**Hand-over note: garden railway dealer, after today's visit**

The dealer has customers who are moving up from electric trains to real steam. They want a small gas-fired live steam locomotive with four wheels that looks like a narrow-gauge works tank engine, with a cab, a bunker and a tall chimney. It is driven by hand from beside the track. We would build 100 a year, at a works cost of no more than 900 euro each.

**Fits with**
- 32 mm gauge track, with wheelsets 28.0 to 28.7 mm back to back.
- Wagons with a centre buffer 24.5 mm above the rail, coupled by a link over a hook.
- Tunnels that clear 130 mm in width and 195 mm above the rail.
- A carrying box that takes 300 mm over the buffers. People lift the engine with one hand, so 3.5 kg at most.

**Must do**
- Haul a 5 kg train up 1 in 40, and run steadily at 0.2 m/s.
- Run both ways, and start without a push.
- Run for at least 12 minutes on one fill of camping butane. The water must outlast the gas.
- Work outdoors from 5 to 30 °C, in wind and on damp rails.
- Have running controls that can be worked with bare fingers.

**Safety**
- The boiler blows off at no more than 3 bar, and passes a water test at twice its working pressure.
- The gas vessel passes a water test at 17 bar.

**Who makes it**
We are a small model engineering works with CNC lathes and mills, gear cutting, grinding, sheet metal work, a brazing hearth and a paint shop. Suppliers nearby do laser and water-jet cutting, etching, investment and die casting, pressing, moulding, printing and plating. Model steam fittings and standard hardware come from catalogues.

## Design

**What the hill asks for**

At the mass limit, engine and train weigh 8.5 kg. The gradient takes 8.5 × 9.81 / 40 = 2.1 N. I allow 3 % rolling drag on the wagons, another 1.5 N. That makes 3.6 N, and I design for 5 N at the rail.

The engine comes out at 2.92 kg, or 28.6 N on the rails. With all wheels driven, 5 N needs a friction coefficient of 0.17. With one axle driven and carrying half the weight it needs 0.35, too much for damp rails. So both axles are coupled.

**A small fast engine, geared down**

The obvious layout has two fixed outside cylinders driving the wheels directly. At 0.2 m/s, 30 mm wheels turn only about twice a second, so every tight spot shows. Such cylinders also need valves, eccentrics and crossheads, which the 900 euro aim can't carry easily.

I choose two double-acting oscillating cylinders, whose rocking opens and shuts their own ports. Bore is 8 mm, stroke 12 mm and rod 3 mm. At 1.7 bar the work per turn is 2 × 0.17 × (50.3 + 43.2) × 12 = 381 N·mm, a mean torque of 61 N·mm. Driving the wheels directly, that is 4 N before friction, which is too little. Geared 3.43:1 it is 13.9 N. I estimate 5.8 N after friction, still to be tested.

One gear pair won't do. A 20-tooth pinion would need a 69-tooth axle gear, with a tip radius of 21.3 mm at module 0.6, and the axle stands only 15 mm above the rail. Two stages, 20:48 and 28:40, keep the axle gear 2.4 mm clear of the rail heads.

**Frames outside the wheels**

The engine is 45 mm over its cylinders. Frames inside the wheels would stand less than 28.4 mm apart. The 2 mm steel frames therefore go outside, 60 mm apart, and fly cranks carry the coupling rods beyond them. Over the crankpin heads this measures 92 mm, well inside the 130 mm limit. The engine hangs under the boiler, and the height limit has room for that.

Stainless axles run in bronze bushes. Flats on each axle set its two cranks 90 degrees apart. The engine's cranks are also at 90 degrees, so one cylinder always pulls when the other is at dead centre.

**Port faces that stay shut**

The cylinders and the port block are brass. The 1.3 mm ports stand 1.4 mm off the centre line, which leaves a 0.1 mm lap at dead centre. At full swing their centres are about 0.16 mm apart.

At 2.6 bar the piston load is 13 N, acting 9.25 mm from the middle of the pivot pin's seat in the block, so it tilts the cylinder with 121 N·mm. A 24 N spring acting over the shorter 12.5 mm end of the face gives 300 N·mm. The spring still lets the face lift if water is trapped.

A bronze disc with two grooves swaps supply and exhaust over a 90 degree swing. The ends of a slot in the deck stop its lever.

The piston's O-ring is squeezed by only 5 %, to keep friction down. A 15 degree cone behind the cover's thread leads it into the bore, past the rear port's edge, before it is squeezed.

**Water that outlasts the gas**

A fire under the barrel would stand in the wind and where the engine is. The burner therefore sits in a 20 mm flue through a 55 mm copper barrel.

A fill is 11 g of butane, about 500 kJ. If 35 to 46 % of that reaches the water, it boils off 67 to 87 ml. A central flue would have only 57 ml of space above it, steam included. Set 13 mm below centre, it has 126 ml. Less 30 ml for steam, 96 ml of water covers it.

The boiler is rated at 2.7 bar. At a 5.4 bar test the 1.5 mm barrel carries 0.54 × 52 / 3 = 9 MPa. Between the filler's and the safety valve's bushes, 15 mm apart along the barrel, it is 20 MPa, counting nothing for the bushes themselves. The safety valve's spring presses with 2.5 N on a 3.5 mm seat, which lifts at 2.6 bar. Its cap adds 0.3 bar a turn, and the cap's head stands 1 mm, or two turns, above the body. Screwed right home, it would let the pressure reach 3.2 bar. A brass ring therefore fills the gap. It is faced to length at the test, so the cap stops at 2.6 bar, and the cap is then locked.

**Gas kept away from the fire**

Beside the boiler there is only 27 mm to the cab side, and the tank would take the boiler's heat. It goes in the bunker: a brass tube 30 mm across with a 1 mm wall and 29 ml inside. At 17 bar the wall carries 1.7 × 28 / 2 = 24 MPa. The filler's vent tube leaves a third of the volume for vapour. At 5 °C the tank chills: boiling off 11 g takes 11 × 0.38 = 4.2 kJ, and tank and gas yield only 0.4 kJ in cooling to butane's boiling point, −0.5 °C. The tank must stand in a bath of hand-warm water, sized by tests at 5 °C.

The jet sits in a cup 4 mm deep with 5.5 mm free behind it, so it can be drawn back and taken out sideways for cleaning.

**Oil and hot fingers**

The port faces need oil, so the square dome is a displacement lubricator. A silicone pad and two stainless pins keep it cooler than the steam, which condenses in it and lifts oil into the line.

The regulator has a phenolic knob behind the roof. The reversing lever is brass and can get as hot as the steam, 141 °C at 2.7 bar, so a brass handle would need a glove. The handle is phenolic too, 22 mm long, and is held by the thicker 8 mm at its front end.

I take 0.3 W/(m·K) for phenolic and 10 W/(m²·K) for the loss to the air. Along a 6 mm rod the heat then fades over √(0.3 × 0.006 / (4 × 10)) = 0.0067 m. The handle reaches 19 mm past its screw, so the hottest edge of the grip keeps cosh(8 / 6.7) / cosh(19 / 6.7) = 0.21 of the lever's excess. In air at 30 °C that makes 30 + 0.21 × 111 = 53 °C, which fingers can bear on phenolic for a quick throw. The smokebox door's heat is not counted, so the handle must be tested on the test run.

**Making 100 a year**

A 2,000 euro mould or press tool would add 20 euro to each engine in the first year, so I use none.
- **Flat and folded pieces** are laser cut. Most folds have an inside radius of one thickness.
- **Shafts, wheels and most fittings** are turned from bar, many of them from hexagon bar in one chucking.
- **Steam passages** are straight drillings from the faces of the block.
- **Coupling rods** have both eyes reamed in one set-up, and the fly cranks have bore and pin hole made the same way, so centres and throws match.
- **Body panels** are 0.8 mm brass, which takes soft-soldered trim.
- **Repeated pieces** save set-ups: both frames, both cylinders and all four cranks are alike. The regulator and the gas valve share a body, and seven unions share a nut.

The gauge, glass, jet, filler valve, O-rings, dowels and screws are bought. The valves' gland nuts are M7.5, so the water gauge's M7 nuts can't be fitted there by mistake.

**Building it up**

1. Close the frames over the wheelsets and layshaft, then add stretchers, beams, cranks and rods.
2. Lower the engine in. The play of its hanger bolts sets the gear mesh. Fit the port springs from outside the frames.
3. Add footplate, deck and saddle.
4. Braze and water-test the boiler before paint and seals, then mount it.
5. Fit steam pipe, lubricator, the bunker's front wall, jet and gas tank, and make the test run.
6. Fit the cab, the bunker's sides and the coal. The roof rests on top and lifts off for filling with water.

**Check against the brief**

| Target | Verdict |
|---|---|
| Back to back | Met at 28.4 mm, within 28.0 to 28.7, if the wheels are set to a gauge; no shoulder on the axle places them |
| Buffer height, coupling | Met, 24.5 mm, with a wire hook on each buffer |
| Length, width | Met, 271 of 300 mm and 118 of 130 mm |
| Height above rail | Met, 172.5 of 195 mm |
| Mass | Met, 2.92 kg dry and 3.1 kg with water and gas, of 3.5 kg |
| 5 kg up 1 in 40 | To be tested; 5.8 N estimated against 3.6 N |
| Steady 0.2 m/s, both ways, self-starting | To be tested |
| 12 minutes | To be tested; 15 to 20 estimated, but raising steam from 20 °C heats all 157 ml of water, which takes 0.157 × 4.19 × 121 = 80 kJ of the 175 to 230 kJ that reach it. The running time left must be worked out before release |
| Water outlasts gas | To be tested; 96 ml against 67 to 87 ml |
| Weather | Missed at 5 °C; the rest to be tested |
| Bare fingers | To be tested; 53 °C estimated at the reversing handle's grip. The regulator knob and the gas handwheel are to be tested too |
| Blow-off by 3 bar | To be tested; set at 2.6 bar |
| Water tests | To be tested on every boiler and tank |
| 900 euro | Not costed, so parts and hours must be priced before release; served by the self-valving engine, the lack of moulds and press tools, and the repeated pieces |

**Weak spots**
- With 5 % squeeze and tolerances that may stray by 0.08 mm, some piston rings may pass steam. Their cords must be measured and thin ones kept out before fitting. The test run must find any others.
- Brass port faces run on brass, so they depend on the oil. Their wear over a long run has yet to be measured.
- The gauge's lower nut hides the last 87.1 − 79 = 8.1 mm of water above the flue. Over the 103.5 mm between the end plates and a width of 52 mm that is about 43 ml. Only 9 to 29 ml is left when the gas runs out, so the glass empties first. The boiler must be topped up before every gas fill.
- The thread compound on the lower gauge stem is 10 mm from the burner tube and good only to 200 °C. Between them lie the flue and the copper backhead, and boiler water wets the inner faces of backhead and bush. At 2.7 bar it boils at 141 °C, which leaves 200 − 141 = 59 °C in hand. The thread's heat must still be measured on the test run.
- The smokebox door does not clear the reversing lever in mid position, so the fire is lit at the chimney.

**Open points**

Not yet in the model that follows, and needed before release:
- the gas tank's warm-water bath: how much water it must hold, how it seals round the tank, and how it is filled and emptied

design.py (build123d, millimetres) builds the pieces and their assembly, and ends with product, the parts list, where each made piece names the folder of its shop programs. Part 1 of 4:

FILE: design.py
"""Gas-fired geared 0-4-0 live steam locomotive for 32 mm garden track. The front beam is at x = 0."""

from functools import cache
from math import acos, asin, atan2, cos, degrees, radians, sin, sqrt, tan
from random import Random

from build123d import *


X, Y, Z, ORIGIN = Vector(1, 0, 0), Vector(0, 1, 0), Vector(0, 0, 1), Vector()
SIDES = NEAR, FAR = -1, 1
ON = (Align.CENTER, Align.CENTER, Align.MIN)
CUT, KEEP = Mode.SUBTRACT, Mode.INTERSECT

STEEL, SHEET_STEEL, FREE_STEEL = "mild steel S235", "steel DC01", "free-cutting steel 11SMnPb30"
FREE_STAINLESS, STAINLESS, SPRING_STEEL = "stainless steel 303", "stainless steel 304", "stainless spring steel 301"
BRASS, SOFT_BRASS, BRONZE, COPPER, NICKEL_SILVER = "brass C360", "brass C260", "phosphor bronze", "copper", "nickel silver"
PHENOLIC, SILICONE, ASA = "phenolic laminate", "silicone", "ASA"

# Threads (diameter, pitch) and clearance holes; the hollow steam and gas fittings have fine threads
M1_6, M2, M2_5, M3, M4 = (1.6, 0.35), (2, 0.4), (2.5, 0.45), (3, 0.5), (4, 0.7)
M4F, M5F, M6F, M7F, M7_5F, M9F, M10F = (4, 0.5), (5, 0.5), (6, 0.5), (7, 0.5), (7.5, 0.5), (9, 0.5), (10, 0.75)
CLEAR = {M1_6: 2, M2: 2.4, M3: 3.4, M4: 4.5, M6F: 6.4}
FLANK, FACE_SEAL, SEAL_W = 0.1, 0.8, 1.4  # play of a soldered seat; for an O-ring of 1 mm cord, its recess under a cap and its room along a rod
LEAD_IN = 0.3  # chamfer that starts a close fit
GASKET = 0.5  # copper washer under a screwed fitting; a fitting that must face one way is set first, and then tightened by its lock nut

# Chassis
LENGTH, WIDTH, PLATE, SHEET = 235, 109, 2, 1
FRAME_IN, FRAME_LOW, BEAM_LOW = 30, 14, 15
FRAME_OUT = FRAME_IN + PLATE
DECK, FLOOR = 50, 35.5  # undersides of deck and footplate
FLOOR_TOP = FLOOR + SHEET
DROP_X, DROP_ANGLE, DROP_R, OPENING_XS = 66.5, 70, 13, (50.5, 100.5)
ANGLE_LEG, ANGLE_HOLE, ANGLE_ZS = 10, 7, (18, 30)
BEAM_BOLT_Y, FRAME_BOLT_XS = FRAME_IN - ANGLE_HOLE, (PLATE + ANGLE_HOLE, LENGTH - PLATE - ANGLE_HOLE)
STRETCHER, STRETCHER_XS, STRETCHER_Y = 6, (125, 218), 20
STRETCHER_Z = FLOOR - STRETCHER / 2
BUFFER_Z, BUFFER_L, HOOK_AT, HOOK_D = 26, 14, 8, 1.6
STEP_X, STEP_Y, STEP_H, STEP_BOLTS = 187, 43, 20.5, [(-5.5, 4.5), (5.5, 4.5)]
LEVER_X, LEVER_T, LEVER_W, LEVER_L, LEVER_SWING, LEVER_POSE = 6.2, 2, 4, 24, 45, 20
WINDOW_X, WINDOW = 31.1, (12.4, 36)  # air and exhaust opening under the smokebox

# Wheels and rods; back to back 28.4 suits 32 mm track
TREAD_D, FLANGE_D, BACK_TO_BACK, WHEELBASE = 30, 33, 28.4, 83
AXLES = [Vector(72 + k * WHEELBASE, 0, FLANGE_D / 2) for k in (0, 1)]
BORE, SHAFT_D, JOURNAL, JOURNAL_D, HUB_FLAT, CRANK_FLAT = 6, 5.97, 4, 3.95, 1, 0.5
HUB_D, HUB_SCREW_Z, BOSS_D, BUSH_D, SHOULDER_Y = 12, 7, 11, 7, FRAME_IN - 1.3
THROW, CRANK_T, CRANK_Y, CRANK_POSE, ROD_EYE, ROD_PLAY = 7, 8, 34, 220, 3.5, 0.2
FLUTE = (WHEELBASE - 12, 2.5, 0.6)

# Engine: two double-acting oscillating cylinders and two gear stages
MODULE, GEAR_W, BACKLASH, SMALL_HUB_D = 0.6, 4, 0.05, 10
ENGINE_STAGE, AXLE_STAGE = (20, 48), (28, 40)  # teeth of pinion and gear; the axle's gear stays 2.4 above the rails
PIVOT, CRANKSHAFT = Vector(43, 0, 40), Vector(87, 0, 40)
REACH = CRANKSHAFT.X - PIVOT.X
CYL_BORE, STROKE, CYL_Y, CYL_H, CYL_ENDS, BORE_END = 8, 12, 17, 11, (-12.5, 15), -10.5
CYL_OUT, SEAT_DEPTH, COVER_T, PISTON_L, BIG_END_L, ENGINE_PIN_L = CYL_Y + CYL_H / 2, 0.6, 5, 5, 12, 14
RING_GROOVE, ROD_POCKET = 6.1, 4.8  # the sliding O-rings are squeezed by only 5 and 10 %, so that the engine runs freely
BLOCK_Y, BLOCK_ENDS, BLOCK_Z, FORK_X, FORK_Y, FORK_R = 9, (-19, 55), (-8, 8), 33, 5.5, 3.5
PORT_D, PORT_X, PORT_Z, PIVOT_D, PIVOT_DEPTH = 1.3, 9.25, 1.4, 3, 2.5
CONE_ANGLE, CONE_R, CONE_RISE = 15, 1, (M9F[0] - M9F[1] - CYL_BORE) / 2  # lead-in for the piston's O-ring, from the thread's core to the bore
CONE_X, CONE_L = PORT_X - PORT_D / 2 - 0.3, CONE_RISE / tan(radians(CONE_ANGLE))  # it meets the bore just past the rear port
WAY_D, WAY_R, WAY_ANGLE, PIPE_X, PIPE_SEAT = 2.5, 4.2, 31, -15.5, 2
DISC_D, DISC_T, DISC_Y, DISC_CHEEK, RECESS_D, RECESS, ENGINE_POSE = 20, 5, 9.2, 1, 13, 1, 85
REVERSER_D, REVERSER_L, GROOVE_DEPTH, STUD_BORE, HEAD_SUNK = 15, PIVOT.X + BLOCK_ENDS[0] - LEVER_X, 2, 3.5, 6
HANGER_T, HANGER_XS, HANGER_BOLTS, BLOCK_BOLTS = 2, (20, 66), (26, 60), (61.5, 70)
SPRING = dict(wire=0.8, outer=5.2, active_coils=4, free_length=8.4, fitted_length=6.1)  # 24 N keeps each port face shut at full pressure
SAFETY_SPRING = dict(wire=0.4, outer=4.4, active_coils=6, free_length=12.8, fitted_length=8.5)  # lifts at 2.6 bar
DART_SPRING = dict(wire=0.4, outer=4.4, active_coils=3, free_length=7, fitted_length=3.5)  # 4.1 N draws the door shut

# Boiler
BOILER, BARREL_D, BARREL_WALL, BARREL_L = Vector(17, 0, 82), 55, 1.5, 146
BARREL_R = BARREL_D / 2
BOILER_TOP = BOILER.Z + BARREL_R
END_T, END_XS = 4, (50.5, 158)
RIVET_D, RIVET_HEAD_R = 1.2, 1.05
BOILER_RIVETS = [(x, 60 + 120 * k) for x in (END_XS[0] + END_T + RIVET_HEAD_R, END_XS[1] - RIVET_HEAD_R) for k in range(3)]  # stops for the end plates
FLUE, FLUE_D, FLUE_WALL, FLUE_SCREW = Vector(169, 0, 69), 20, 1, 3.5
FLUE_L = 2 * FLUE.X - sum(END_XS) - END_T  # it stands equally far out of both end plates
BUSH_SEAT, BUSH_H, FILLER_X, SAFETY_X, TURRET_X = 8, 2.5, 115, 130, 152
POST_ANGLE, POST_W, POST_PORT = 26, 12, 11.5
BAND_XS, BAND_W, BAND_T, BAND_GAP, BAND_BOLT_R, BAND_ANGLE = (50.5, 85), 5.5, 0.4, 3, 31.4, 150
SADDLE_L, SADDLE_T, SADDLE_BOLT_Y, STRAP_ANGLE, STRAP_BOLT_X = 22.2, 1.2, 24, 138, 28
STRAP_TAB = 3
FOOT_HOLE = 9
CHIMNEY_X, CHIMNEY_H, CHIMNEY_SEAT, LAMP_Z, LAMP_R = 35.5, 64.5, 18.5, 17.5, 8.6
SKIRT_D, SKIRT_HOLE, SKIRT_T = 28, CHIMNEY_SEAT + 0.3, 0.8
RING_T, RING_BOLT, TOP_BOLT_X, TOP_BOLT_ANGLE = 3.5, 3, 30, 33
DOOR_D, DOOR_T, STRAP_T, STRAP_W, STRAP_Z, STRAP_RIVETS = 39, 3, 0.8, 4.5, 11.85, (13, 21)
HINGE_Y, HINGE_R, LUG_Z, CROSSBAR_T, DOOR_WHEEL_Z, DOOR_BOSS = 21.5, 1.05, 7.35, 2.5, 4.2, 1.5
HINGE_PIN_D, HINGE_PIN_L, HINGE_PIN_HEAD = 2, 2 * STRAP_Z + STRAP_W, (3, 0.8)
DART_HEAD, DART_SLOT, DART_SUNK, RAMP_H, RAMP_ANGLE, DART_SEAT_R = (9.5, 3.1), (14, 4.2), 0.3, 1, 30, 3
DART_SEAT_DEPTH = DART_SUNK + DART_SEAT_R - sqrt(DART_SEAT_R**2 - (DART_HEAD[1] / 2) ** 2)
DOOR_BACK = BOILER - X * RING_T
HINGE = DOOR_BACK - X * (DOOR_T - HINGE_R) - Y * HINGE_Y
DOME_X, DOME_W, DOME_H, NECK_D, NECK_H, OIL_Z, OIL_Y, DRAIN_Z = 85, 20, 55.5, 13.5, 5.8, 50, 17.5, 35.5
DOME_FOOT_L, OIL_TUBE_D, DOME_SCREW_Z = 9.5, 8.5, 35
DOME_FOOT_X = (BAND_W + 0.5 + DOME_FOOT_L) / 2
PAD_T, DOME_PIN, DOME_PIN_X, WELL_Z, OIL_END = 1.5, (3, 10), 6.5, 39.5, 11
DOME_SEAT_R = BARREL_R + SHEET + PAD_T

# Fittings
PIPE_D, PIPE_BORE, GAS_PIPE_D, GAS_BORE, PIN_D, PIN_L = 3, 2, 2.2, 1.4, 4, 1.8
UNION_SEAT, UNION_GRIP, NIPPLE_L, NIPPLE_FLOOR, SPIGOT_L = 4, 3.5, 2.8, 0.8, 9
GLAND_ROOM, LONG_STUD, SHORT_STUD, PLUG_STUD, CAP_STUD = 2.4, 6.5, 4.8, 4, 6
ELBOW_W, ELBOW_Y, LOCK_NUT_H, PLUG_AF, PLUG_FLANGE, PLUG_H = 7, 30, 3.5, 4.5, 0.8, 3.5
OIL_UNION, UNION_BODY_L = Vector(94, 33, 100), 9
VALVE_D, VALVE_ZS, VALVE_H, OUTLET_Z, WHEEL_Z, WHEEL_T, WHEEL_GRIP = 9, (4.7, 16.3), 24, 8, 28.5, 1.5, 1.1
VALVE_SEAT_Z, VALVE_SEAT_D, VALVE_BORE, NEEDLE_LIFT, NEEDLE_SEAL_Z = 5.5, 1.8, 4.75, 1.5, 21
TURRET_W, TURRET_YS, SIPHON_Y, REGULATOR_Y, GRIP_D, GRIP_T = 10, (-7, 38), 7, 28, 20, 9
TURRET = Vector(TURRET_X, 0, BOILER_TOP + BUSH_H + GASKET + TURRET_W / 2)
REGULATOR = TURRET + Vector(TURRET_W / 2 + GASKET, REGULATOR_Y, 0)
GLASS_X, GLASS_LOW, GLASS_D, GLASS_BORE, GLASS_L = 174, 74, 5, 3.4, 36  # the water leaves the glass before it leaves the flue
GLASS_BODY_D, GLASS_PORT, GLASS_BODY_H, GLASS_PIN_D = 9, 5.5, 12, 5
GAUGE = Vector(179.5, -8, 126.5)  # tip of its union
SAFETY_H, SAFETY_CAP_Z, SAFETY_SEAT_Z, SAFETY_SEAT_D, BALL_D = 21, 22, 3, 3.5, 5
TANK, TANK_D, TANK_WALL, TANK_H = Vector(STRETCHER_XS[1], -STRETCHER_Y, FLOOR_TOP), 30, 1, 59.5
TANK_PORT, OUTLET_ANGLE, JET_TILT, JET_HOLDER_L = 8, 32, 15, 34
MIXER_L, MIXER_D, AIR_D, AIR_Z, BURNER_L, CARRIER_D, CARRIER_FLOOR, CARRIER_CUP = 11.5, 12, 4.5, 5, 62, 16, 5.5, 4
BURNER_SLOTS, BURNER_SLOT = [14 + 2.8 * k for k in range(16)], (0.5, 3.2)

# Cab and bunker
CAB_X, CAB_Y, CAB_T, SKIRT_Z, WAIST, CAB_L = 101, 55.5, 0.8, 34.5, 98, 64.5
CAB_IN = CAB_Y - CAB_T
ROOF_XS, ROOF_Y, ROOF_R, ROOF_Z, GUTTER_H = (97.5, 185), 57.8, 141, 162, 2.2
EAVE_ANGLE = degrees(asin(ROOF_Y / ROOF_R))
RIB_XS, RIB_H = (CAB_X + CAB_T + 0.4, 178), 5
TRIM_W, TRIM_T, UPPER_TRIM_L = 6, 0.5, 52
PORTHOLE_Y, PORTHOLE_Z, PORTHOLE_D = 33, 130.5, 24
WHISTLE, WHISTLE_PIPE_Z, COLLAR_L = Vector(93.5, -16, 145), 140.5, 3
STUB, STUB_D, VENT_D, VENT_L, VENT_RISE = Vector(112.5, -50.5, 150.8), 4.5, 10, 38, 4
HANDRAIL_X, HANDRAIL_D, KNOB_Z, PIPE_Z = 168.5, 2, 103, 99.7
DOORWAY_X, DOORWAY_Z, DOORWAY_R, CAB_REAR, TAB_X, BEAD_D = 141.5, 141, 10, 183, 172, 1.2
BUNKER_XS, COAL_Z = (199.5, 237), 96
CAB_SLOT, BUNKER_SLOT = (137.5, 43), (218.5, 20)  # middle and length of the floor's tabs
RIVET_LOW, TAB_BEAD_L, TAB_BEAD_ZS = 42.5, 5.5, (44.5, 95.5)
CAB_RIVETS = [(112 + 5.5 * k, z) for z in (RIVET_LOW, 94) for k in range(10)]
BUNKER_RIVETS = [(210.5 + 4.7 * k, RIVET_LOW) for k in range(4)]
RAIL_ZS, RAIL_W, POST_XS, RAIL_BOLT_Y = (103.3, 110.2), 3.4, (206, 228.5), 5
LUG, LUG_HOLE, LUG_Y = (9, 8, 3), 6.5, 42
CAB_BOLT_X, CAB_BOLT_Z, BUNKER_BOLT_Z = 128, 101.8, COAL_Z - LUG[1] / 2
BUNKER_BOLT_X = BUNKER_XS[0] + CAB_T + LUG_HOLE
FLOOR_LUGS = [(Vector(x, s * LUG_Y, FLOOR_TOP), way) for x, way in ((CAB_X + CAB_T, X), (BUNKER_XS[1] - CAB_T, -X)) for s in SIDES]
FLOOR_LUGS += [(Vector(BUNKER_XS[0] + CAB_T, 10, FLOOR_TOP), X)]


def place(at, up=Z, x=None):
    return (Plane(origin=at, x_dir=x, z_dir=up) if x else Plane(origin=at, z_dir=up)).location


def heading(angle):
    """A direction in the side view, from +x toward +z."""
    return Vector(cos(radians(angle)), 0, sin(radians(angle)))


def radial(angle):
    """A direction in the front view, from the top toward the near side."""
    return Vector(0, -sin(radians(angle)), cos(radians(angle)))


def bearing(a, b):
    return degrees(atan2(b.Z - a.Z, b.X - a.X))


def meshed(gear, gear_angle, pinion, teeth):
    """The angle at which a pinion's teeth fit those of its gear."""
    line = bearing(gear, pinion)
    return line + 180 + 180 / teeth[0] - (gear_angle - line) * teeth[1] / teeth[0]


CENTRES = MODULE * sum(AXLE_STAGE) / 2  # the same in both stages
LAYSHAFT = AXLES[0] + heading(bearing(AXLES[0], CRANKSHAFT) - degrees(acos((CRANKSHAFT - AXLES[0]).length / 2 / CENTRES))) * CENTRES
AXLE_ANGLE = CRANK_POSE - 180
LAY_ANGLE = meshed(AXLES[0], AXLE_ANGLE, LAYSHAFT, AXLE_STAGE)
SHAFT_ANGLE = meshed(LAYSHAFT, LAY_ANGLE, CRANKSHAFT, ENGINE_STAGE)
SHAFT_ANGLE += round((ENGINE_POSE + 180 - SHAFT_ANGLE) * ENGINE_STAGE[0] / 360) * 360 / ENGINE_STAGE[0]
WAYS = [radial(WAY_ANGLE + 90 * k) * WAY_R for k in range(4)]  # exhaust, lower ports, supply, upper ports
EXHAUST, SUPPLY = WAYS[0], WAYS[2]
GAS_VALVE = TANK + Vector(-TANK_PORT, 0, TANK_H + GASKET)
GAS_WAY = Vector(-sin(radians(OUTLET_ANGLE)), -cos(radians(OUTLET_ANGLE)), 0)
JET_HOLDER, JET_WAY = FLUE + X * (MIXER_L + CARRIER_FLOOR + 4), radial(90 - JET_TILT)
GLASS_HEAD = BOILER + X * (GLASS_X - BOILER.X) + radial(POST_ANGLE) * (BARREL_R + POST_PORT)
GLASS_FOOT = Vector(GLASS_X, GLASS_HEAD.Y, GLASS_LOW)
ELBOW = Vector(DOME_X, -ELBOW_Y, BOILER.Z + OIL_Z)
SPIGOTS = [(ELBOW - Z * ELBOW_W / 2, -Z), (REGULATOR + Vector(OUTLET_Z, 0, VALVE_D / 2), Z), (TURRET + Vector(TURRET_W / 2, SIPHON_Y, 0), X),
           (GAS_VALVE + Z * OUTLET_Z + GAS_WAY * VALVE_D / 2, GAS_WAY)]
# The tip of each union's fitting, and the way its pipe leaves
UNIONS = [(GAUGE, -X), (OIL_UNION, Z), *[(at + way * SPIGOT_L, way) for at, way in SPIGOTS], (JET_HOLDER + JET_WAY * JET_HOLDER_L, JET_WAY)]
SIPHON_OUT, OILER_OUT, OILER_IN, REGULATOR_OUT, SIPHON_IN, GAS_OUT, BURNER_IN = [tip + way * NIPPLE_FLOOR for tip, way in UNIONS]
OIL_PIPE = Vector(DOME_X, OIL_END - PIPE_SEAT, ELBOW.Z)
ENGINE_IN = PIVOT + Vector(PIPE_X, SUPPLY.Y, BLOCK_Z[0] + PIPE_SEAT)
ENGINE_OUT = PIVOT + Vector(PIPE_X, EXHAUST.Y, BLOCK_Z[1] - PIPE_SEAT)

NOTES = {}  # the drawing's notes on the piece being modelled: its turned outline, holes, threads and stock


def note(kind, value):
    NOTES.setdefault(kind, []).append(value)


def finished(builder):
    part = builder.part
    part.notes = dict(NOTES)
    NOTES.clear()
    return part


def rounded(*points):
    """A polygon; a third number rounds that corner."""
    with BuildSketch() as shape:
        Polygon(*[p[:2] for p in points], align=None)
        for x, y, r in (p for p in points if len(p) == 3):
            fillet(shape.vertices().sort_by_distance((x, y, 0))[0], r)
    return shape.sketch


def folded(t, *points, radius=None):
    """The section of a sheet that is bent along its middle line, with an inside radius of one thickness."""
    with BuildSketch() as shape:
        with BuildLine():
            FilletPolyline(*points, radius=radius or 1.5 * t)
        trace(line_width=t)
    return shape.sketch


def rolled(radius, t, half_angle):
    """The section of a rolled sheet, centred on +y."""
    with BuildSketch() as shape:
        with BuildLine():
            CenterArc((0, 0), radius + t / 2, 90 - half_angle, 2 * half_angle)
        trace(line_width=t)
    return shape.sketch


def turned(*points):
    """Revolves an outline of (diameter, z) about Z; a third number rounds that corner."""
    outline = rounded((0, points[0][1]), *[(d / 2, *rest) for d, *rest in points], (0, points[-1][1]))
    note("outline", outline)
    revolve(Plane.XZ * outline, Axis.Z)


def stud(thread, shoulder, tip, relief=True):
    """The outline of an outside thread from its shoulder to its chamfered tip, in rising z."""
    (d, pitch), way = thread, 1 if tip > shoulder else -1
    start, root, edge = shoulder + way * relief * (0.8 if pitch < 0.6 else 1.1), d - 1.4 * pitch, 0.7 * pitch
    note("studs", (thread, start, tip, relief))
    return ([(root, shoulder), (root, start)] * relief + [(d, start), (d, tip - way * edge), (root, tip)])[::way]


def head(af, low, high):
    """The outline of a chamfered hexagon."""
    return [(0.96 * af, low), (1.2 * af, low + 0.07 * af), (1.2 * af, high - 0.07 * af), (0.96 * af, high)]


def bar(width, height=None):
    """Leaves the flats of hexagon or rectangular bar on a turned piece."""
    with BuildSketch() as section:
        Rectangle(width, height) if height else RegularPolygon(width / 2, 6, major_radius=False)
    note("section", dict(type="rect", w=width, h=height) if height else dict(type="hex", af=width))
    extrude(section.sketch, 100, both=True, mode=KEEP)


def milled_hexagon(af, low, high):
    note("hexagon", (af, low, high))
    with BuildSketch(Plane.XY.offset(low)) as waste:
        Circle(af)
        RegularPolygon(af / 2, 6, major_radius=False, mode=CUT)
    extrude(waste.sketch, high - low, mode=CUT)

def hole(at, along, d, depth, end="open", **more):
    """A drilled hole that ends open, flat or in the drill's point; it may be reamed, tapped or given a 90 degree seat."""
    note("holes", dict(at=Vector(at), along=along, d=d, depth=depth, end=end, **more))
    wall = [(d / 2, 0), (d / 2, depth)]
    if "thread" in more:
        wall = [(more["thread"][0] / 2, z) for z in (0, more["tapped"])] + [(d / 2, z) for z in (more["tapped"], depth) if depth > more["tapped"]]
    if "seat" in more:
        wall[:1] = [(more["seat"] / 2, 0), (d / 2, (more["seat"] - d) / 2)]
    half_section = rounded((0, 0), *wall, (0, depth + 0.3 * d * (end == "point")))
    revolve(place(at, along) * (Plane.XZ * half_section), Axis(at, along), mode=CUT)


def tapped(at, along, thread, depth, drilled=None, end="point"):
    """A tapped hole: through, unless the depth of the drilling is given."""
    core = thread[0] - thread[1]
    hole(at, along, round(core + 0.001, 2 if core < 3 else 1), drilled or depth, end if drilled else "open", thread=thread, tapped=depth)


def socket(at, along, depth):
    """The seat of a soldered fitting's pin, and the passage behind it."""
    hole(at, along, PIN_D + FLANK, PIN_L + 0.2, "point")
    hole(at, along, PIPE_BORE, depth, "point")


def pipe(points, radius, d=PIPE_D, bore=PIPE_BORE):
    """A bent tube or wire, from the origin on."""
    points = [Vector(p) - Vector(points[0]) for p in points]
    with BuildPart() as p:
        with BuildLine() as path:
            FilletPolyline(*points, radius=radius)
        with BuildSketch(Plane(ORIGIN, z_dir=points[1])):
            Circle(d / 2)
            if bore:
                Circle(bore / 2, mode=CUT)
        sweep(path=path.wire())
        note("route", dict(points=points, radius=radius, d=d, wall=bore and round((d - bore) / 2, 2)))
    return finished(p)


def tube(d, wall, length):
    """A length of tube or rod, along Z."""
    with BuildSketch() as section:
        Circle(d / 2)
        if wall:
            Circle(d / 2 - wall, mode=CUT)
    note("section", dict(type="tube", d=d, wall=wall) if wall else dict(type="round", d=d))
    extrude(section.sketch, length)

def angle_bar(leg, wall, length, both=False):
    """A length of angle, with its heel on Z."""
    with BuildSketch() as section:
        Rectangle(leg, wall, align=Align.MIN)
        Rectangle(wall, leg, align=Align.MIN)
    note("section", dict(type="angle", w=leg, h=leg, wall=wall))
    extrude(section.sketch, length, both=both)


# ---- Chassis

DROP = [(DROP_X, DECK), (DROP_X + (DECK - FLOOR) / tan(radians(DROP_ANGLE)), FLOOR)]


@cache
def make_frame():
    rear = LENGTH - PLATE
    bosses = [(a.X + dx, z, 6) for a in AXLES for dx, z in ((-15, FRAME_LOW), (-7, 9), (7, 9), (15, FRAME_LOW))]
    with BuildPart() as p:
        with BuildSketch():
            add(rounded((PLATE, DECK), (PLATE, 6), (6, 6), (9, FRAME_LOW, 4), *bosses, (rear - 8, FRAME_LOW, 4), (rear - 5, 7), (rear, 7), (rear, FLOOR), (*DROP[1], DROP_R), (*DROP[0], SHEET)))
            with Locations(*[(x, z) for x in FRAME_BOLT_XS for z in ANGLE_ZS], *[(x, PIVOT.Z) for x in HANGER_BOLTS], *[(x, STRETCHER_Z) for x in STRETCHER_XS]):
                Circle(CLEAR[M2] / 2, mode=CUT)
            with Locations((PIVOT.X, PIVOT.Z)):
                Circle(CLEAR[M6F] / 2, mode=CUT)
        extrude(amount=PLATE)
        for shaft in (*AXLES, LAYSHAFT):
            hole((shaft.X, shaft.Z, PLATE), -Z, BUSH_D, PLATE, ream=True)
    return finished(p)


def beam(top):
    with BuildPart() as p:
        with BuildSketch():
            add(rounded((-WIDTH / 2, top), (-WIDTH / 2, BEAM_LOW, 3), (WIDTH / 2, BEAM_LOW, 3), (WIDTH / 2, top)))
            with Locations([(s * BEAM_BOLT_Y, z) for s in SIDES for z in ANGLE_ZS]):
                Circle(CLEAR[M2] / 2, mode=CUT)
            with Locations((0, BUFFER_Z)):
                Circle(CLEAR[M4] / 2, mode=CUT)
        extrude(amount=PLATE)
    return finished(p)


@cache
def make_front_beam():
    return beam(DECK)


@cache
def make_rear_beam():
    return beam(FLOOR)


@cache
def make_corner_angle():
    half = (ANGLE_ZS[1] - ANGLE_ZS[0]) / 2
    with BuildPart() as p:
        angle_bar(ANGLE_LEG, PLATE, half + 3, both=True)
        for z in (-half, half):
            tapped((ANGLE_HOLE, 0, z), Y, M2, PLATE)
            tapped((0, ANGLE_HOLE, z), X, M2, PLATE)
    return finished(p)


@cache
def make_stretcher():
    with BuildPart() as p:
        Box(STRETCHER, STRETCHER, 2 * FRAME_IN)
        note("section", dict(type="rect", w=STRETCHER, h=STRETCHER))
        for s in SIDES:
            tapped(Z * s * FRAME_IN, Z * -s, M2, 4.8, 5.8)
            hole((STRETCHER / 2, 0, s * STRETCHER_Y), -X, CLEAR[M3], STRETCHER)
    return finished(p)


def engine_opening():
    with Locations((sum(OPENING_XS) / 2, 0)):
        RectangleRounded(OPENING_XS[1] - OPENING_XS[0], 2 * FRAME_OUT + 1, 1, mode=CUT)


@cache
def make_deck():
    lever_stop = (DECK + SHEET - PIVOT.Z) * tan(radians(LEVER_SWING)) + LEVER_W / 2 / cos(radians(LEVER_SWING))
    with BuildPart() as p:
        with BuildSketch():
            Rectangle(DROP_X + SHEET, WIDTH, align=(Align.MIN, Align.CENTER))
            engine_opening()
            with Locations((WINDOW_X, 0)):
                RectangleRounded(*WINDOW, 2, mode=CUT)
            with Locations((LEVER_X + LEVER_T / 2, 0)):
                Rectangle(LEVER_T + 1.4, 2 * lever_stop, mode=CUT)
            with Locations([(WINDOW_X, s * SADDLE_BOLT_Y) for s in SIDES]):
                Circle(CLEAR[M2] / 2, mode=CUT)
        extrude(amount=SHEET)
    return finished(p)


@cache
def make_footplate():
    """Its two front arms sweep up under the deck."""
    end, slope = BUNKER_XS[1] - 1, heading(-DROP_ANGLE)
    corner = Vector(DROP[1][0] + SHEET / 2 * tan(radians(DROP_ANGLE / 2)), 0, FLOOR + SHEET / 2)
    top = corner + slope * (DECK - SHEET / 2 * slope.X - corner.Z) / slope.Z
    with BuildPart() as p:
        with BuildSketch(Plane.XZ):
            add(folded(SHEET, (top.X, top.Z), (corner.X, corner.Z), (end, corner.Z), radius=DROP_R - SHEET / 2))
        extrude(amount=WIDTH, both=True)
        with BuildSketch():
            add(rounded((0, -WIDTH / 2), (end, -WIDTH / 2, 2), (end, WIDTH / 2, 2), (0, WIDTH / 2)))
            for x, length in (CAB_SLOT, BUNKER_SLOT):
                with Locations((x, 0)):
                    RectangleRounded(length - 0.4, 2 * CAB_Y + 3, 1.5)
            engine_opening()
            with Locations([(STEP_X + x, s * (STEP_Y + y)) for x, y in STEP_BOLTS for s in SIDES]):
                Circle(CLEAR[M2] / 2, mode=CUT)
            with Locations([(x, s * STRETCHER_Y) for x in STRETCHER_XS for s in SIDES]):
                Circle(CLEAR[M3] / 2, mode=CUT)
            with Locations([(at.X + way.X * LUG_HOLE, at.Y) for at, way in FLOOR_LUGS]):
                Circle(CLEAR[M1_6] / 2, mode=CUT)
        extrude(amount=2 * DECK, mode=KEEP)
    return finished(p)


@cache
def make_step():
    half = PLATE / 2
    with BuildPart() as p:
        with BuildSketch(Plane.YZ):
            add(folded(PLATE, (9, -half), (-half, -half), (-half, half - STEP_H), (7.5, half - STEP_H)))
        extrude(amount=11.5, both=True)
        with BuildSketch():
            RectangleRounded(23, 18, 2.5)
            with Locations((0, 2.2)):
                Rectangle(17, 6, align=(Align.CENTER, Align.MAX), mode=CUT)
        extrude(amount=-STEP_H, mode=KEEP)
        Box(3, 18, 2 * PLATE, mode=CUT)  # each leg has a foot of its own
        for x, y in STEP_BOLTS:
            tapped((x, y, 0), -Z, M2, PLATE)
    return finished(p)


@cache
def make_buffer_stock():
    with BuildPart() as p:
        turned(*stud(M4, 0, -8), (13, 0), (11, 9.2, 0.5), (12.4, 10.1, 0.4), (12.4, 11.2, 0.5), (9, 11.2), (9, BUFFER_L), (6, BUFFER_L), (6, BUFFER_L + PLATE))
        hole((5.7, 0, HOOK_AT), -X, HOOK_D + FLANK, 4.5, "point")
    return finished(p)


@cache
def make_buffer_flange():
    with BuildPart() as p:
        with BuildSketch():
            RectangleRounded(15, 16, 1.5)
            Circle(CLEAR[M4] / 2, mode=CUT)
        extrude(amount=PLATE)
    return finished(p)


@cache
def make_buffer_head():
    with BuildPart() as p:
        with BuildSketch():
            RectangleRounded(14.5, 25, 5)
            Circle((6 + FLANK) / 2, mode=CUT)
        extrude(amount=PLATE)
    return finished(p)


@cache
def make_hook():
    return pipe([(0, 0, 0), (0, 0, 6.5), (-6, 0, 7), (-5.5, 0, 12), (-0.5, 0, 12.5)], 2, HOOK_D, 0)


# ---- Wheels, rods and gears


def shaft(half, end, flat, quartered):
    """A shaft with a flat for its hubs' set screws; the flats for two cranks stand 90 degrees apart."""
    with BuildPart() as p:
        half_outline = [(SHAFT_D, half - LEAD_IN), (SHAFT_D - 2 * LEAD_IN, half), (JOURNAL_D, half), (JOURNAL_D, end - LEAD_IN), (JOURNAL_D - 2 * LEAD_IN, end)]
        turned(*[(d, -z) for d, z in half_outline[::-1]], *half_outline)
        flats = [(X, BORE / 2 - HUB_FLAT, -flat, flat)] + [(X, JOURNAL / 2 - CRANK_FLAT, end - quartered, end), (Y, JOURNAL / 2 - CRANK_FLAT, -end, quartered - end)] * bool(quartered)
        for way, r, z0, z1 in flats:
            note("flats", (way, r, z0, z1))
            with Locations(place(way * r + Z * (z0 + z1) / 2, way, Z)):
                Box(z1 - z0, BORE, BORE, align=ON, mode=CUT)
    return finished(p)


@cache
def make_axle():  # between the frames
    return shaft(SHOULDER_Y, CRANK_Y + CRANK_T, 26, CRANK_T - 1)


@cache
def make_layshaft():  # between the frames
    return shaft(SHOULDER_Y, FRAME_OUT + 1.5, 12, 0)


@cache
def make_crankshaft():
    return shaft(DISC_Y, DISC_Y + DISC_T - RECESS, 5, 3.5)


@cache
def make_axle_bush():
    """Its flange lies between the frame and the shaft's shoulder, so it can't work out."""
    with BuildPart() as p:
        turned((9, -1), (9, 0), (BUSH_D + 0.04, 0), (BUSH_D + 0.04, 2.7), (BUSH_D - 0.4, 3.5))
        hole(Z * 3.5, -Z, JOURNAL, 4.5, ream=True)
    return finished(p)


def hub(length, d=HUB_D):
    hole(Z * length, -Z, BORE, length, ream=True)
    tapped((d / 2, 0, length - 3), -X, M3, d / 2)


@cache
def make_wheel():
    with BuildPart() as p:
        turned((FLANGE_D, 0, 0.4), (FLANGE_D, 1, 0.4), (TREAD_D + 0.4, 1.5, 0.6), (TREAD_D, 5.7), (TREAD_D - 0.6, 6), (HUB_D, 6), (HUB_D, 11.7), (HUB_D - 0.6, 12))
        hub(12)
    return finished(p)


def spur(teeth, hub_d=HUB_D):
    pitch, base = MODULE * teeth / 2, MODULE * teeth / 2 * cos(radians(20))
    root, tip = pitch - 1.25 * MODULE, pitch + MODULE
    involute = lambda r: tan(acos(min(base / r, 1))) - acos(min(base / r, 1))
    half = lambda r: degrees(involute(pitch) - involute(r) - BACKLASH / 2 / pitch) + 90 / teeth
    flank = lambda r, s: Vector(r, 0).rotate(Axis.Z, s * half(r))
    with BuildPart() as p:
        turned((2 * tip, 0), (2 * tip, GEAR_W), (hub_d, GEAR_W), (hub_d, HUB_SCREW_Z + 2.7), (hub_d - 0.6, HUB_SCREW_Z + 3))
        note("teeth", teeth)
        with BuildSketch(mode=Mode.PRIVATE) as gap:
            with BuildLine():
                radii = (root, pitch - 0.2 * MODULE, tip + 0.1)
                a = ThreePointArc([flank(r, 1) for r in radii])
                b = ThreePointArc([flank(r, -1).rotate(Axis.Z, 360 / teeth) for r in radii])
                Line(a @ 0, b @ 0), Line(a @ 1, b @ 1)
            make_face()
        with BuildSketch(), PolarLocations(0, teeth):
            add(gap.sketch)
        extrude(amount=GEAR_W, mode=CUT)
        hub(HUB_SCREW_Z + 3, hub_d)
    return finished(p)


@cache
def make_gear():
    return spur(AXLE_STAGE[1])


@cache
def make_pinion():
    return spur(AXLE_STAGE[0])


@cache
def make_lay_gear():
    return spur(ENGINE_STAGE[1])


@cache
def make_engine_pinion():
    return spur(ENGINE_STAGE[0], SMALL_HUB_D)


@cache
def make_fly_crank():
    with BuildPart() as p:
        lean = acos((BOSS_D / 2 - 3.5) / THROW)
        with BuildSketch():
            with BuildLine():
                big, small = Vector(cos(lean), sin(lean)) * BOSS_D / 2, Vector(THROW + 3.5 * cos(lean), 3.5 * sin(lean))
                ThreePointArc(big, (-BOSS_D / 2, 0), (big.X, -big.Y)), Line(big, small)
                ThreePointArc(small, (THROW + 3.5, 0), (small.X, -small.Y)), Line((big.X, -big.Y), (small.X, -small.Y))
            make_face()
        extrude(amount=CRANK_T)
        hole(Z * CRANK_T, -Z, JOURNAL, CRANK_T, ream=True)
        tapped((THROW, 0, CRANK_T), -Z, M2_5, 5, 6)
        tapped((-BOSS_D / 2, 0, CRANK_T / 2), X, M3, BOSS_D / 2 - 0.5)
    return finished(p)


@cache
def make_crankpin():
    top = PLATE + 2 * ROD_PLAY
    with BuildPart() as p:
        turned(*stud(M2_5, 0, -4), (ROD_EYE - 0.1, 0), (ROD_EYE - 0.1, top), *head(4.5, top, top + 1.6))
        bar(4.5)
    return finished(p)


@cache
def make_coupling_rod():
    with BuildPart() as p:
        with BuildSketch():
            Rectangle(WHEELBASE, 5.4)
            with GridLocations(WHEELBASE, 0, 2, 1):
                RectangleRounded(9, 7.4, 1.5)
        extrude(amount=PLATE)
        with BuildSketch(Plane.XY.offset(PLATE)):
            SlotOverall(*FLUTE[:2])
        extrude(amount=-FLUTE[2], mode=CUT)
        for s in SIDES:
            hole((s * WHEELBASE / 2, 0, PLATE), -Z, ROD_EYE, PLATE, ream=True)
    return finished(p)


# ---- Engine


@cache
def make_engine_hanger():
    """The play of its bolts in the frames sets the mesh of the crankshaft's pinion."""
    y, z, length = FRAME_IN - HANGER_T / 2, DECK - HANGER_T / 2, HANGER_XS[1] - HANGER_XS[0]
    with BuildPart() as p:
        with BuildSketch(Plane.YZ.offset(HANGER_XS[0])):
            add(folded(HANGER_T, (-y, 35), (-y, z), (y, z), (y, 35)))
        extrude(amount=length)
        with BuildSketch(Plane.XY.offset(DECK)), Locations((HANGER_XS[1], 0)):
            RectangleRounded(19, 2 * BLOCK_Y, 1)
        extrude(amount=-HANGER_T)
        with BuildSketch(Plane.XY.offset(DECK)):
            with Locations((WINDOW_X, 0)):
                RectangleRounded(*WINDOW, 2)
            with Locations([(55, s * 17.5) for s in SIDES]):  # oiling slots over the cylinders
                RectangleRounded(4, 9, 0.8)
            with Locations([(x, 0) for x in BLOCK_BOLTS]):
                Circle(CLEAR[M3] / 2)
        extrude(amount=-HANGER_T, mode=CUT)
        for s in SIDES:
            tapped((WINDOW_X, s * SADDLE_BOLT_Y, DECK), -Z, M2, HANGER_T)
            tapped(PIVOT + Y * s * FRAME_IN, Y * -s, M6F, HANGER_T)
            for x in HANGER_BOLTS:
                tapped((x, s * FRAME_IN, PIVOT.Z), Y * -s, M2, HANGER_T)
    return finished(p)


@cache
def make_engine_block():  # ports and passages
    """Port block and crankshaft bearings in one. The upper ports share one passage, the lower ones the other."""
    (front, rear), (low, top) = BLOCK_ENDS, BLOCK_Z
    with BuildPart() as p:
        with BuildSketch(Plane.XY.offset(low)):
            with Locations((front, 0)):
                Rectangle(rear - front, 2 * BLOCK_Y, align=(Align.MIN, Align.CENTER))
            with Locations((rear, 0)):
                RectangleRounded(2 * (rear - FORK_X), 2 * FORK_Y, FORK_R, mode=CUT)
        extrude(amount=top - low)
        hole((REACH, BLOCK_Y, 0), -Y, BORE, 2 * BLOCK_Y, ream=True)
        for s in SIDES:
            hole(Y * s * BLOCK_Y, Y * -s, PIVOT_D + 0.03, 3.3, "flat", ream=True)
            hole((REACH, s * (BLOCK_Y + FORK_Y) / 2, top), -Z, 1.8, top - 2)
            for x in (-PORT_X, PORT_X):
                for way in (WAYS[1], WAYS[3]):
                    hole((x, s * BLOCK_Y, PORT_Z if way.Z > 0 else -PORT_Z), Y * -s, PORT_D, BLOCK_Y - s * way.Y, "point")
        for way, to in zip(WAYS, (PIPE_X + 1, PORT_X + 0.5) * 2):
            hole(way + X * front, X, WAY_D, to - front, "point")
        tapped(X * front, X, M2_5, 5.5, 6.5)
        for way, z, along in ((SUPPLY, low, Z), (EXHAUST, top, -Z)):
            hole((PIPE_X, way.Y, z), along, PIPE_D + FLANK, PIPE_SEAT, "flat")
            hole((PIPE_X, way.Y, z), along, PIPE_BORE, abs(z - way.Z), "point")
        for x in BLOCK_BOLTS:
            tapped((x - PIVOT.X, 0, top), -Z, M3, 5.5, 7)
    return finished(p)


@cache
def make_oil_cup():
    with BuildPart() as p:
        turned((1.75, -2.5), (1.75, 0), (2.6, 0), (3.5, 1.2), (3.5, 3))
        hole(Z * 3, -Z, 2, 1.2, "point")
        hole(Z * 3, -Z, 0.6, 5.5)
    return finished(p)


@cache
def make_crank_disc():
    with BuildPart() as p:
        with BuildSketch():
            Circle(DISC_D / 2)
            for s in SIDES:
                add(rounded((DISC_CHEEK, s * 3.5, 1.5), (DISC_D, s * 3.5), (DISC_D, s * DISC_D), (DISC_CHEEK, s * DISC_D)), mode=CUT)
        extrude(amount=DISC_T)
        with BuildSketch(Plane.XY.offset(DISC_T)):
            Circle(RECESS_D / 2)
            Rectangle(DISC_D, RECESS_D, align=(Align.MIN, Align.CENTER))
            with Locations((DISC_CHEEK, 0)):
                Rectangle(DISC_D, DISC_D, align=(Align.MIN, Align.CENTER))
        extrude(amount=-RECESS, mode=CUT)
        web = DISC_T - RECESS
        hole(Z * web, -Z, JOURNAL, web, ream=True)
        hole((STROKE / 2, 0, web), -Z, PIVOT_D - 0.02, web, ream=True)
        tapped((-DISC_D / 2, 0, web / 2), X, M2, DISC_D / 2 - 1)
    return finished(p)


@cache
def make_cylinder():
    """Its pivot pin is shut in between two blind holes."""
    (front, rear), face = CYL_ENDS, BLOCK_Y - CYL_Y
    with BuildPart() as p:
        with Locations((front, face, 0)):
            Box(rear - front, CYL_OUT - BLOCK_Y, CYL_H, align=(Align.MIN, Align.MIN, Align.CENTER))
        hole(X * rear, -X, CYL_BORE, rear - BORE_END, "flat", ream=True)
        tapped(X * rear, -X, M9F, 4.1, 4.9)
        bore, core = CYL_BORE / 2, CYL_BORE / 2 + CONE_RISE
        cone = rounded((0, 0), (0, bore), (CONE_X, bore, CONE_R), (CONE_X + CONE_L, core, CONE_R), (rear, core), (rear, 0))
        revolve(cone, Axis.X, mode=CUT)  # the rear port opens into the cone, so the O-ring passes its edge before it is squeezed
        for x in (-PORT_X, PORT_X):
            hole((x, face, 0), Y, PORT_D, -face - 3)
        hole(Y * face, Y, PIVOT_D - 0.02, 3.1, "flat", ream=True)
        hole(Y * CYL_H / 2, -Y, SPRING["outer"] + 0.3, SEAT_DEPTH, "flat")
    return finished(p)


@cache
def make_cylinder_cover():
    with BuildPart() as p:
        turned(*stud(M9F, 0, -3.4), (CYL_H, 0), (CYL_H, COVER_T))
        milled_hexagon(8, 1.2, COVER_T)
        tapped(Z * COVER_T, -Z, M6F, COVER_T - 0.75, COVER_T, "flat")
        hole(Z * COVER_T, -Z, ROD_POCKET, COVER_T + SEAL_W, "flat")
        hole(Z * COVER_T, -Z, 3.1, COVER_T + 3.4)
    return finished(p)


@cache
def make_gland():
    with BuildPart() as p:
        turned((5.3, 0.1 - COVER_T), *stud(M6F, 0, -3.4), *head(7, 0, 2))
        bar(7)
        hole(Z * 2, -Z, 3.1, COVER_T + 1.9)
    return finished(p)


@cache
def make_piston():
    d = CYL_BORE - 0.05
    with BuildPart() as p:
        turned((d - 0.4, -PISTON_L / 2), (d, 0.2 - PISTON_L / 2), (d, -0.75), (RING_GROOVE, -0.75), (RING_GROOVE, 0.75), (d, 0.75), (d, PISTON_L / 2 - 0.2), (d - 0.4, PISTON_L / 2))
        tapped(Z * PISTON_L / 2, -Z, M2_5, PISTON_L)
    return finished(p)


@cache
def make_piston_rod():
    length = REACH - BIG_END_L - PISTON_L / 2
    with BuildPart() as p:
        turned(*stud(M2_5, 0, -4), (3, 0), (3, length), *stud(M2_5, length, length + 4))
    return finished(p)


@cache
def make_big_end():
    with BuildPart() as p:
        turned((4.2, -3.5), (8, -2.3), (8, 5.5), (4.2, 7), (4.2, BIG_END_L))
        bar(4.5, 6)
        tapped(Z * BIG_END_L, -Z, M2_5, 4.8, 5.6)
        hole(X * 2.25, -X, PIVOT_D + 0.03, 4.5, ream=True)
    return finished(p)


def coil(sizes):
    with BuildPart() as p:
        tube(sizes["outer"], sizes["wire"], sizes["fitted_length"])
    return finished(p)


@cache
def make_port_spring():
    return coil(SPRING)

@cache
def make_spring_cap():
    seat = CYL_OUT - SEAT_DEPTH + SPRING["fitted_length"] - FRAME_OUT
    with BuildPart() as p:
        turned((2.8, seat - 2.5), (3.3, seat - 2), (3.3, seat), *stud(M6F, 0, seat), *head(8, 0, 2))
        bar(8)
    return finished(p)


@cache
def make_reversing_disc():
    floor = SPRING["fitted_length"] + HEAD_SUNK
    with BuildPart() as p:
        turned((9, 0), (9, LEVER_T), (REVERSER_D, LEVER_T), (REVERSER_D, REVERSER_L))
        hole(ORIGIN, Z, 6.5, floor, "flat")
        hole(Z * floor, Z, STUD_BORE, REVERSER_L - floor, ream=True, seat=STUD_BORE + 2 * LEAD_IN)
        with BuildSketch(Plane.XY.offset(REVERSER_L)):
            for middle in (WAY_ANGLE, WAY_ANGLE + 180):
                SlotArc(Edge.make_circle(WAY_R, start_angle=middle - 45, end_angle=middle + 45), WAY_D)
        extrude(amount=-GROOVE_DEPTH, mode=CUT)
    return finished(p)


@cache
def make_reverser_stud():
    """Its shoulder is screwed tight on the block, so the lever can't work it loose."""
    length = REVERSER_L - HEAD_SUNK
    with BuildPart() as p:
        turned(*stud(M2_5, 0, -4.5), (STUD_BORE - 0.04, 0), (STUD_BORE - 0.04, length), *head(5, length, REVERSER_L + 2.5))
        bar(5)
    return finished(p)

@cache
def make_reversing_lever():
    with BuildPart() as p:
        with BuildSketch():
            Circle(7)
            Rectangle(LEVER_W, LEVER_L, align=(Align.CENTER, Align.MIN))
            with Locations((0, LEVER_L)):
                Circle(3)
            Circle((9 + FLANK) / 2, mode=CUT)
        extrude(amount=LEVER_T)
        hole((0, LEVER_L, 0), Z, CLEAR[M2], LEVER_T)
    return finished(p)


@cache
def make_handle():
    """Its lever runs hot, so it is long and phenolic, and is held by its thicker end."""
    with BuildPart() as p:
        turned((5, 0), (5, 13), (6, 14), (6, 22, 1))
        tapped(ORIGIN, Z, M2, 3.6, 4.3)
    return finished(p)


@cache
def make_exhaust_pipe():
    return pipe([ENGINE_OUT, (ENGINE_OUT.X, ENGINE_OUT.Y, 66), (CHIMNEY_X, 0, 88), (CHIMNEY_X, 0, 104)], 9)


@cache
def make_engine_pipe():
    x, y, z = CRANKSHAFT.X + DISC_D / 2 + 1.8, FRAME_IN - 3.5, 26  # under the cylinder and behind the crank
    return pipe([ENGINE_IN, (ENGINE_IN.X, ENGINE_IN.Y, z), (48, y, z), (x, y, z), (x, y, 58), (OIL_UNION.X, OIL_UNION.Y, 74), OIL_UNION - Z * (UNION_BODY_L - PIPE_SEAT)], 5)


# ---- Boiler and smokebox


@cache
def make_barrel():
    """Along Z, with its top toward +Y and the near side toward -X."""
    def drilling(x, angle):
        way = Vector(-sin(radians(angle)), cos(radians(angle)), 0)
        return way * BARREL_R + Z * (x - BOILER.X), -way

    with BuildPart() as p:
        tube(BARREL_D, BARREL_WALL, BARREL_L)
        hole(*drilling(CHIMNEY_X, 0), CHIMNEY_SEAT, 4)
        hole(*drilling(WINDOW_X + 1, 180), 15, 4)  # air and exhaust pipe
        for x, angle in ((FILLER_X, 0), (SAFETY_X, 0), (TURRET_X, 0), (TURRET_X, POST_ANGLE)):
            hole(*drilling(x, angle), BUSH_SEAT + FLANK, 3)
        for s in SIDES:
            hole(*drilling(BOILER.X + RING_BOLT, s * 90), CLEAR[M2], 2)
            hole(*drilling(STRAP_BOLT_X, s * STRAP_ANGLE), CLEAR[M1_6], 2)
        for x, angle in BOILER_RIVETS:
            hole(*drilling(x, angle), RIVET_D + FLANK, 2)
        tapped(*drilling(TOP_BOLT_X, TOP_BOLT_ANGLE), M2, 2)  # for a bolt that holds nothing
    return finished(p)


def end_plate(*seats):
    with BuildPart() as p:
        with BuildSketch():
            Circle(BARREL_R - BARREL_WALL - FLANK / 2)
            with Locations((0, FLUE.Z - BOILER.Z)):
                Circle((FLUE_D + FLANK) / 2, mode=CUT)
        extrude(amount=END_T)
        for at in seats:
            hole((at.Y, at.Z - BOILER.Z, END_T), -Z, BUSH_SEAT + FLANK, END_T)
    return finished(p)


@cache
def make_tube_plate():
    return end_plate()


@cache
def make_backhead():
    return end_plate(GLASS_FOOT)


@cache
def make_flue():
    """Both ends are drilled for the burner's screw, so either may go in first; the brazing jig holds it by a pin in that hole."""
    with BuildPart() as p:
        tube(FLUE_D, FLUE_WALL, FLUE_L)
        for z in (FLUE_SCREW, FLUE_L - FLUE_SCREW):
            hole((FLUE_D / 2, 0, z), -X, CLEAR[M2], 2)
    return finished(p)


def bush():
    turned((BUSH_SEAT, -END_T), (BUSH_SEAT, 0), (10, 0), (10, BUSH_H))
    tapped(Z * BUSH_H, -Z, M6F, BUSH_H + END_T)


@cache
def make_boiler_bush():
    with BuildPart() as p:
        bush()
    return finished(p)


@cache
def make_filler_bush():
    with BuildPart() as p:
        bush()
        hole(Z * BUSH_H, -Z, 8, FACE_SEAL, "flat")
    return finished(p)


@cache
def make_gauge_post():
    """The water gauge's own way into the steam space: no steam flows through it, so the glass reads true under way."""
    with BuildPart() as p:
        turned((BUSH_SEAT, -2.5), (BUSH_SEAT, 0), (16, 0), (16, POST_PORT + 5))
        bar(POST_W, 10)
        hole(Z * -2.5, Z, 3, POST_PORT + 3, "point")
        tapped((POST_W / 2, 0, POST_PORT), -X, M6F, SHORT_STUD + 0.8, SHORT_STUD + 1.6)
    return finished(p)


@cache
def make_boiler_foot():
    with BuildPart() as p:
        with BuildSketch(Plane.XZ):
            add(folded(PLATE, (PLATE / 2, 28), (PLATE / 2, PLATE / 2), (FOOT_HOLE + 5, PLATE / 2)))
        extrude(amount=STRETCHER_Y + 4.5, both=True)
        with BuildSketch(Plane.YZ), Locations((0, BOILER.Z - FLOOR_TOP)):
            Circle(BARREL_R)
        extrude(amount=PLATE, mode=CUT)
        for s in SIDES:
            hole((FOOT_HOLE, s * STRETCHER_Y, 0), Z, CLEAR[M3], PLATE)
    return finished(p)


@cache
def make_saddle():
    x, half, rise = (SADDLE_L - SADDLE_T) / 2, SADDLE_T / 2, 15
    with BuildPart() as p:
        with BuildSketch(Plane.XZ):
            add(folded(SADDLE_T, (-x, rise), (-x, half), (x, half), (x, rise)))
        extrude(amount=32, both=True)
        with BuildSketch(Plane.YZ):
            Polygon((-32, 0), (32, 0), (32, 2.6), (23.4, rise), (-23.4, rise), (-32, 2.6), align=None)
            with Locations((0, BOILER.Z - DECK - SHEET)):
                Circle(BARREL_R, mode=CUT)
        extrude(amount=SADDLE_L, both=True, mode=KEEP)
        with BuildSketch(Plane.YZ), Locations((0, BOILER.Z - DECK - SHEET)):  # notches in the rear web for the straps' tabs
            with PolarLocations(BARREL_R, 2, 90 + STRAP_ANGLE, 360 - 2 * STRAP_ANGLE, endpoint=True):
                Rectangle(2 * SADDLE_T, STRAP_TAB + 2 * FLANK)
        extrude(amount=SADDLE_L, mode=CUT)
        with BuildSketch():
            RectangleRounded(*WINDOW, 2)
            with GridLocations(0, 2 * SADDLE_BOLT_Y, 1, 2):
                Circle(CLEAR[M2] / 2)
        extrude(amount=SADDLE_T, mode=CUT)
    return finished(p)


@cache
def make_saddle_strap():
    """Its tab fits only the saddle's rear web, which sets its hole toward the front."""
    with BuildPart() as p:
        with BuildSketch():
            Rectangle(SADDLE_L - 2 * SADDLE_T, 6)
            Rectangle(SADDLE_L / 2, STRAP_TAB, align=(Align.MIN, Align.CENTER))
            with Locations((STRAP_BOLT_X - WINDOW_X, 0)):
                Circle(CLEAR[M1_6] / 2, mode=CUT)
        extrude(amount=SADDLE_T)
    return finished(p)


@cache
def make_boiler_band():
    r, x = BARREL_R + BAND_T / 2, (BAND_GAP + BAND_T) / 2
    leaves = Vector(r * sin(radians(8)), -r * cos(radians(8)))
    with BuildPart() as p:
        with BuildSketch():
            with BuildLine():
                CenterArc((0, 0), r, -82, 344)
                for s in SIDES:
                    FilletPolyline((s * leaves.X, leaves.Y), (s * x, leaves.Y - (leaves.X - x) * tan(radians(8))), (s * x, -BAND_BOLT_R - 2.3), radius=1.5 * BAND_T)
            trace(line_width=BAND_T)
        extrude(amount=BAND_W / 2, both=True)
        with BuildSketch(Plane.YZ), Locations((-BAND_BOLT_R, 0)):
            Circle(CLEAR[M1_6] / 2)
        extrude(amount=BAND_GAP, both=True, mode=CUT)
    return finished(p)


@cache
def make_chimney():
    """The brazing jig sets its height, and its turn by a pin in the lamp iron's hole."""
    h, seat = CHIMNEY_H, CHIMNEY_SEAT - FLANK
    with BuildPart() as p:
        turned((seat, -3.5), (seat, 2), (17.6, 8), (19.8, 8, 0.7), (19.8, 9.3, 0.9), (17, 10.7, 0.4), (17.6, h - 4, 0.4), (22.4, h - 3.6, 0.9), (22.4, h - 1.4, 1.1), (18.4, h - 1.4), (18.4, h))
        hole(Z * h, -Z, 13.5, h + 3.5)
        hole(Z * h, -Z, 15, 12, "point")
        tapped((LAMP_R, 0, LAMP_Z), -X, M1_6, 2.5)
    return finished(p)


@cache
def make_chimney_skirt():
    with BuildPart() as p:
        with BuildSketch(Plane.YZ):
            add(rolled(BARREL_R, SKIRT_T, 40))
        extrude(amount=15, both=True)
        with BuildSketch():
            Circle(SKIRT_D / 2)
            Circle(SKIRT_HOLE / 2, mode=CUT)
        extrude(amount=BARREL_D, mode=KEEP)
    return finished(p)


@cache
def make_lamp_iron():
    with BuildPart() as p:
        with BuildSketch(Plane.XZ):
            add(folded(SHEET, (SHEET / 2, -2.5), (SHEET / 2, 4.5), (4.4, 4.5), (5.7, 13.5)))
        extrude(amount=2.1, both=True)
        with BuildSketch(Plane.YZ):
            Circle(CLEAR[M1_6] / 2)
        extrude(amount=SHEET, mode=CUT)
    return finished(p)


@cache
def make_smokebox_ring():
    seat = BARREL_D - 2 * BARREL_WALL - 0.3
    with BuildPart() as p:
        turned((BARREL_D - 1, -RING_T), (BARREL_D, 0.5 - RING_T), (BARREL_D, 0), (seat, 0), (seat, 5.5), (seat - 1, 6))
        hole(Z * 6, -Z, 44, 6, "flat")
        hole(Z * 6, -Z, 34, 6 + RING_T)
        for s in SIDES:
            tapped((s * seat / 2, 0, RING_BOLT), X * -s, M2, 4.2)
            hole((-HINGE_Y, s * LUG_Z, -RING_T), Z, 2 + FLANK, 2.1, "point")
    return finished(p)
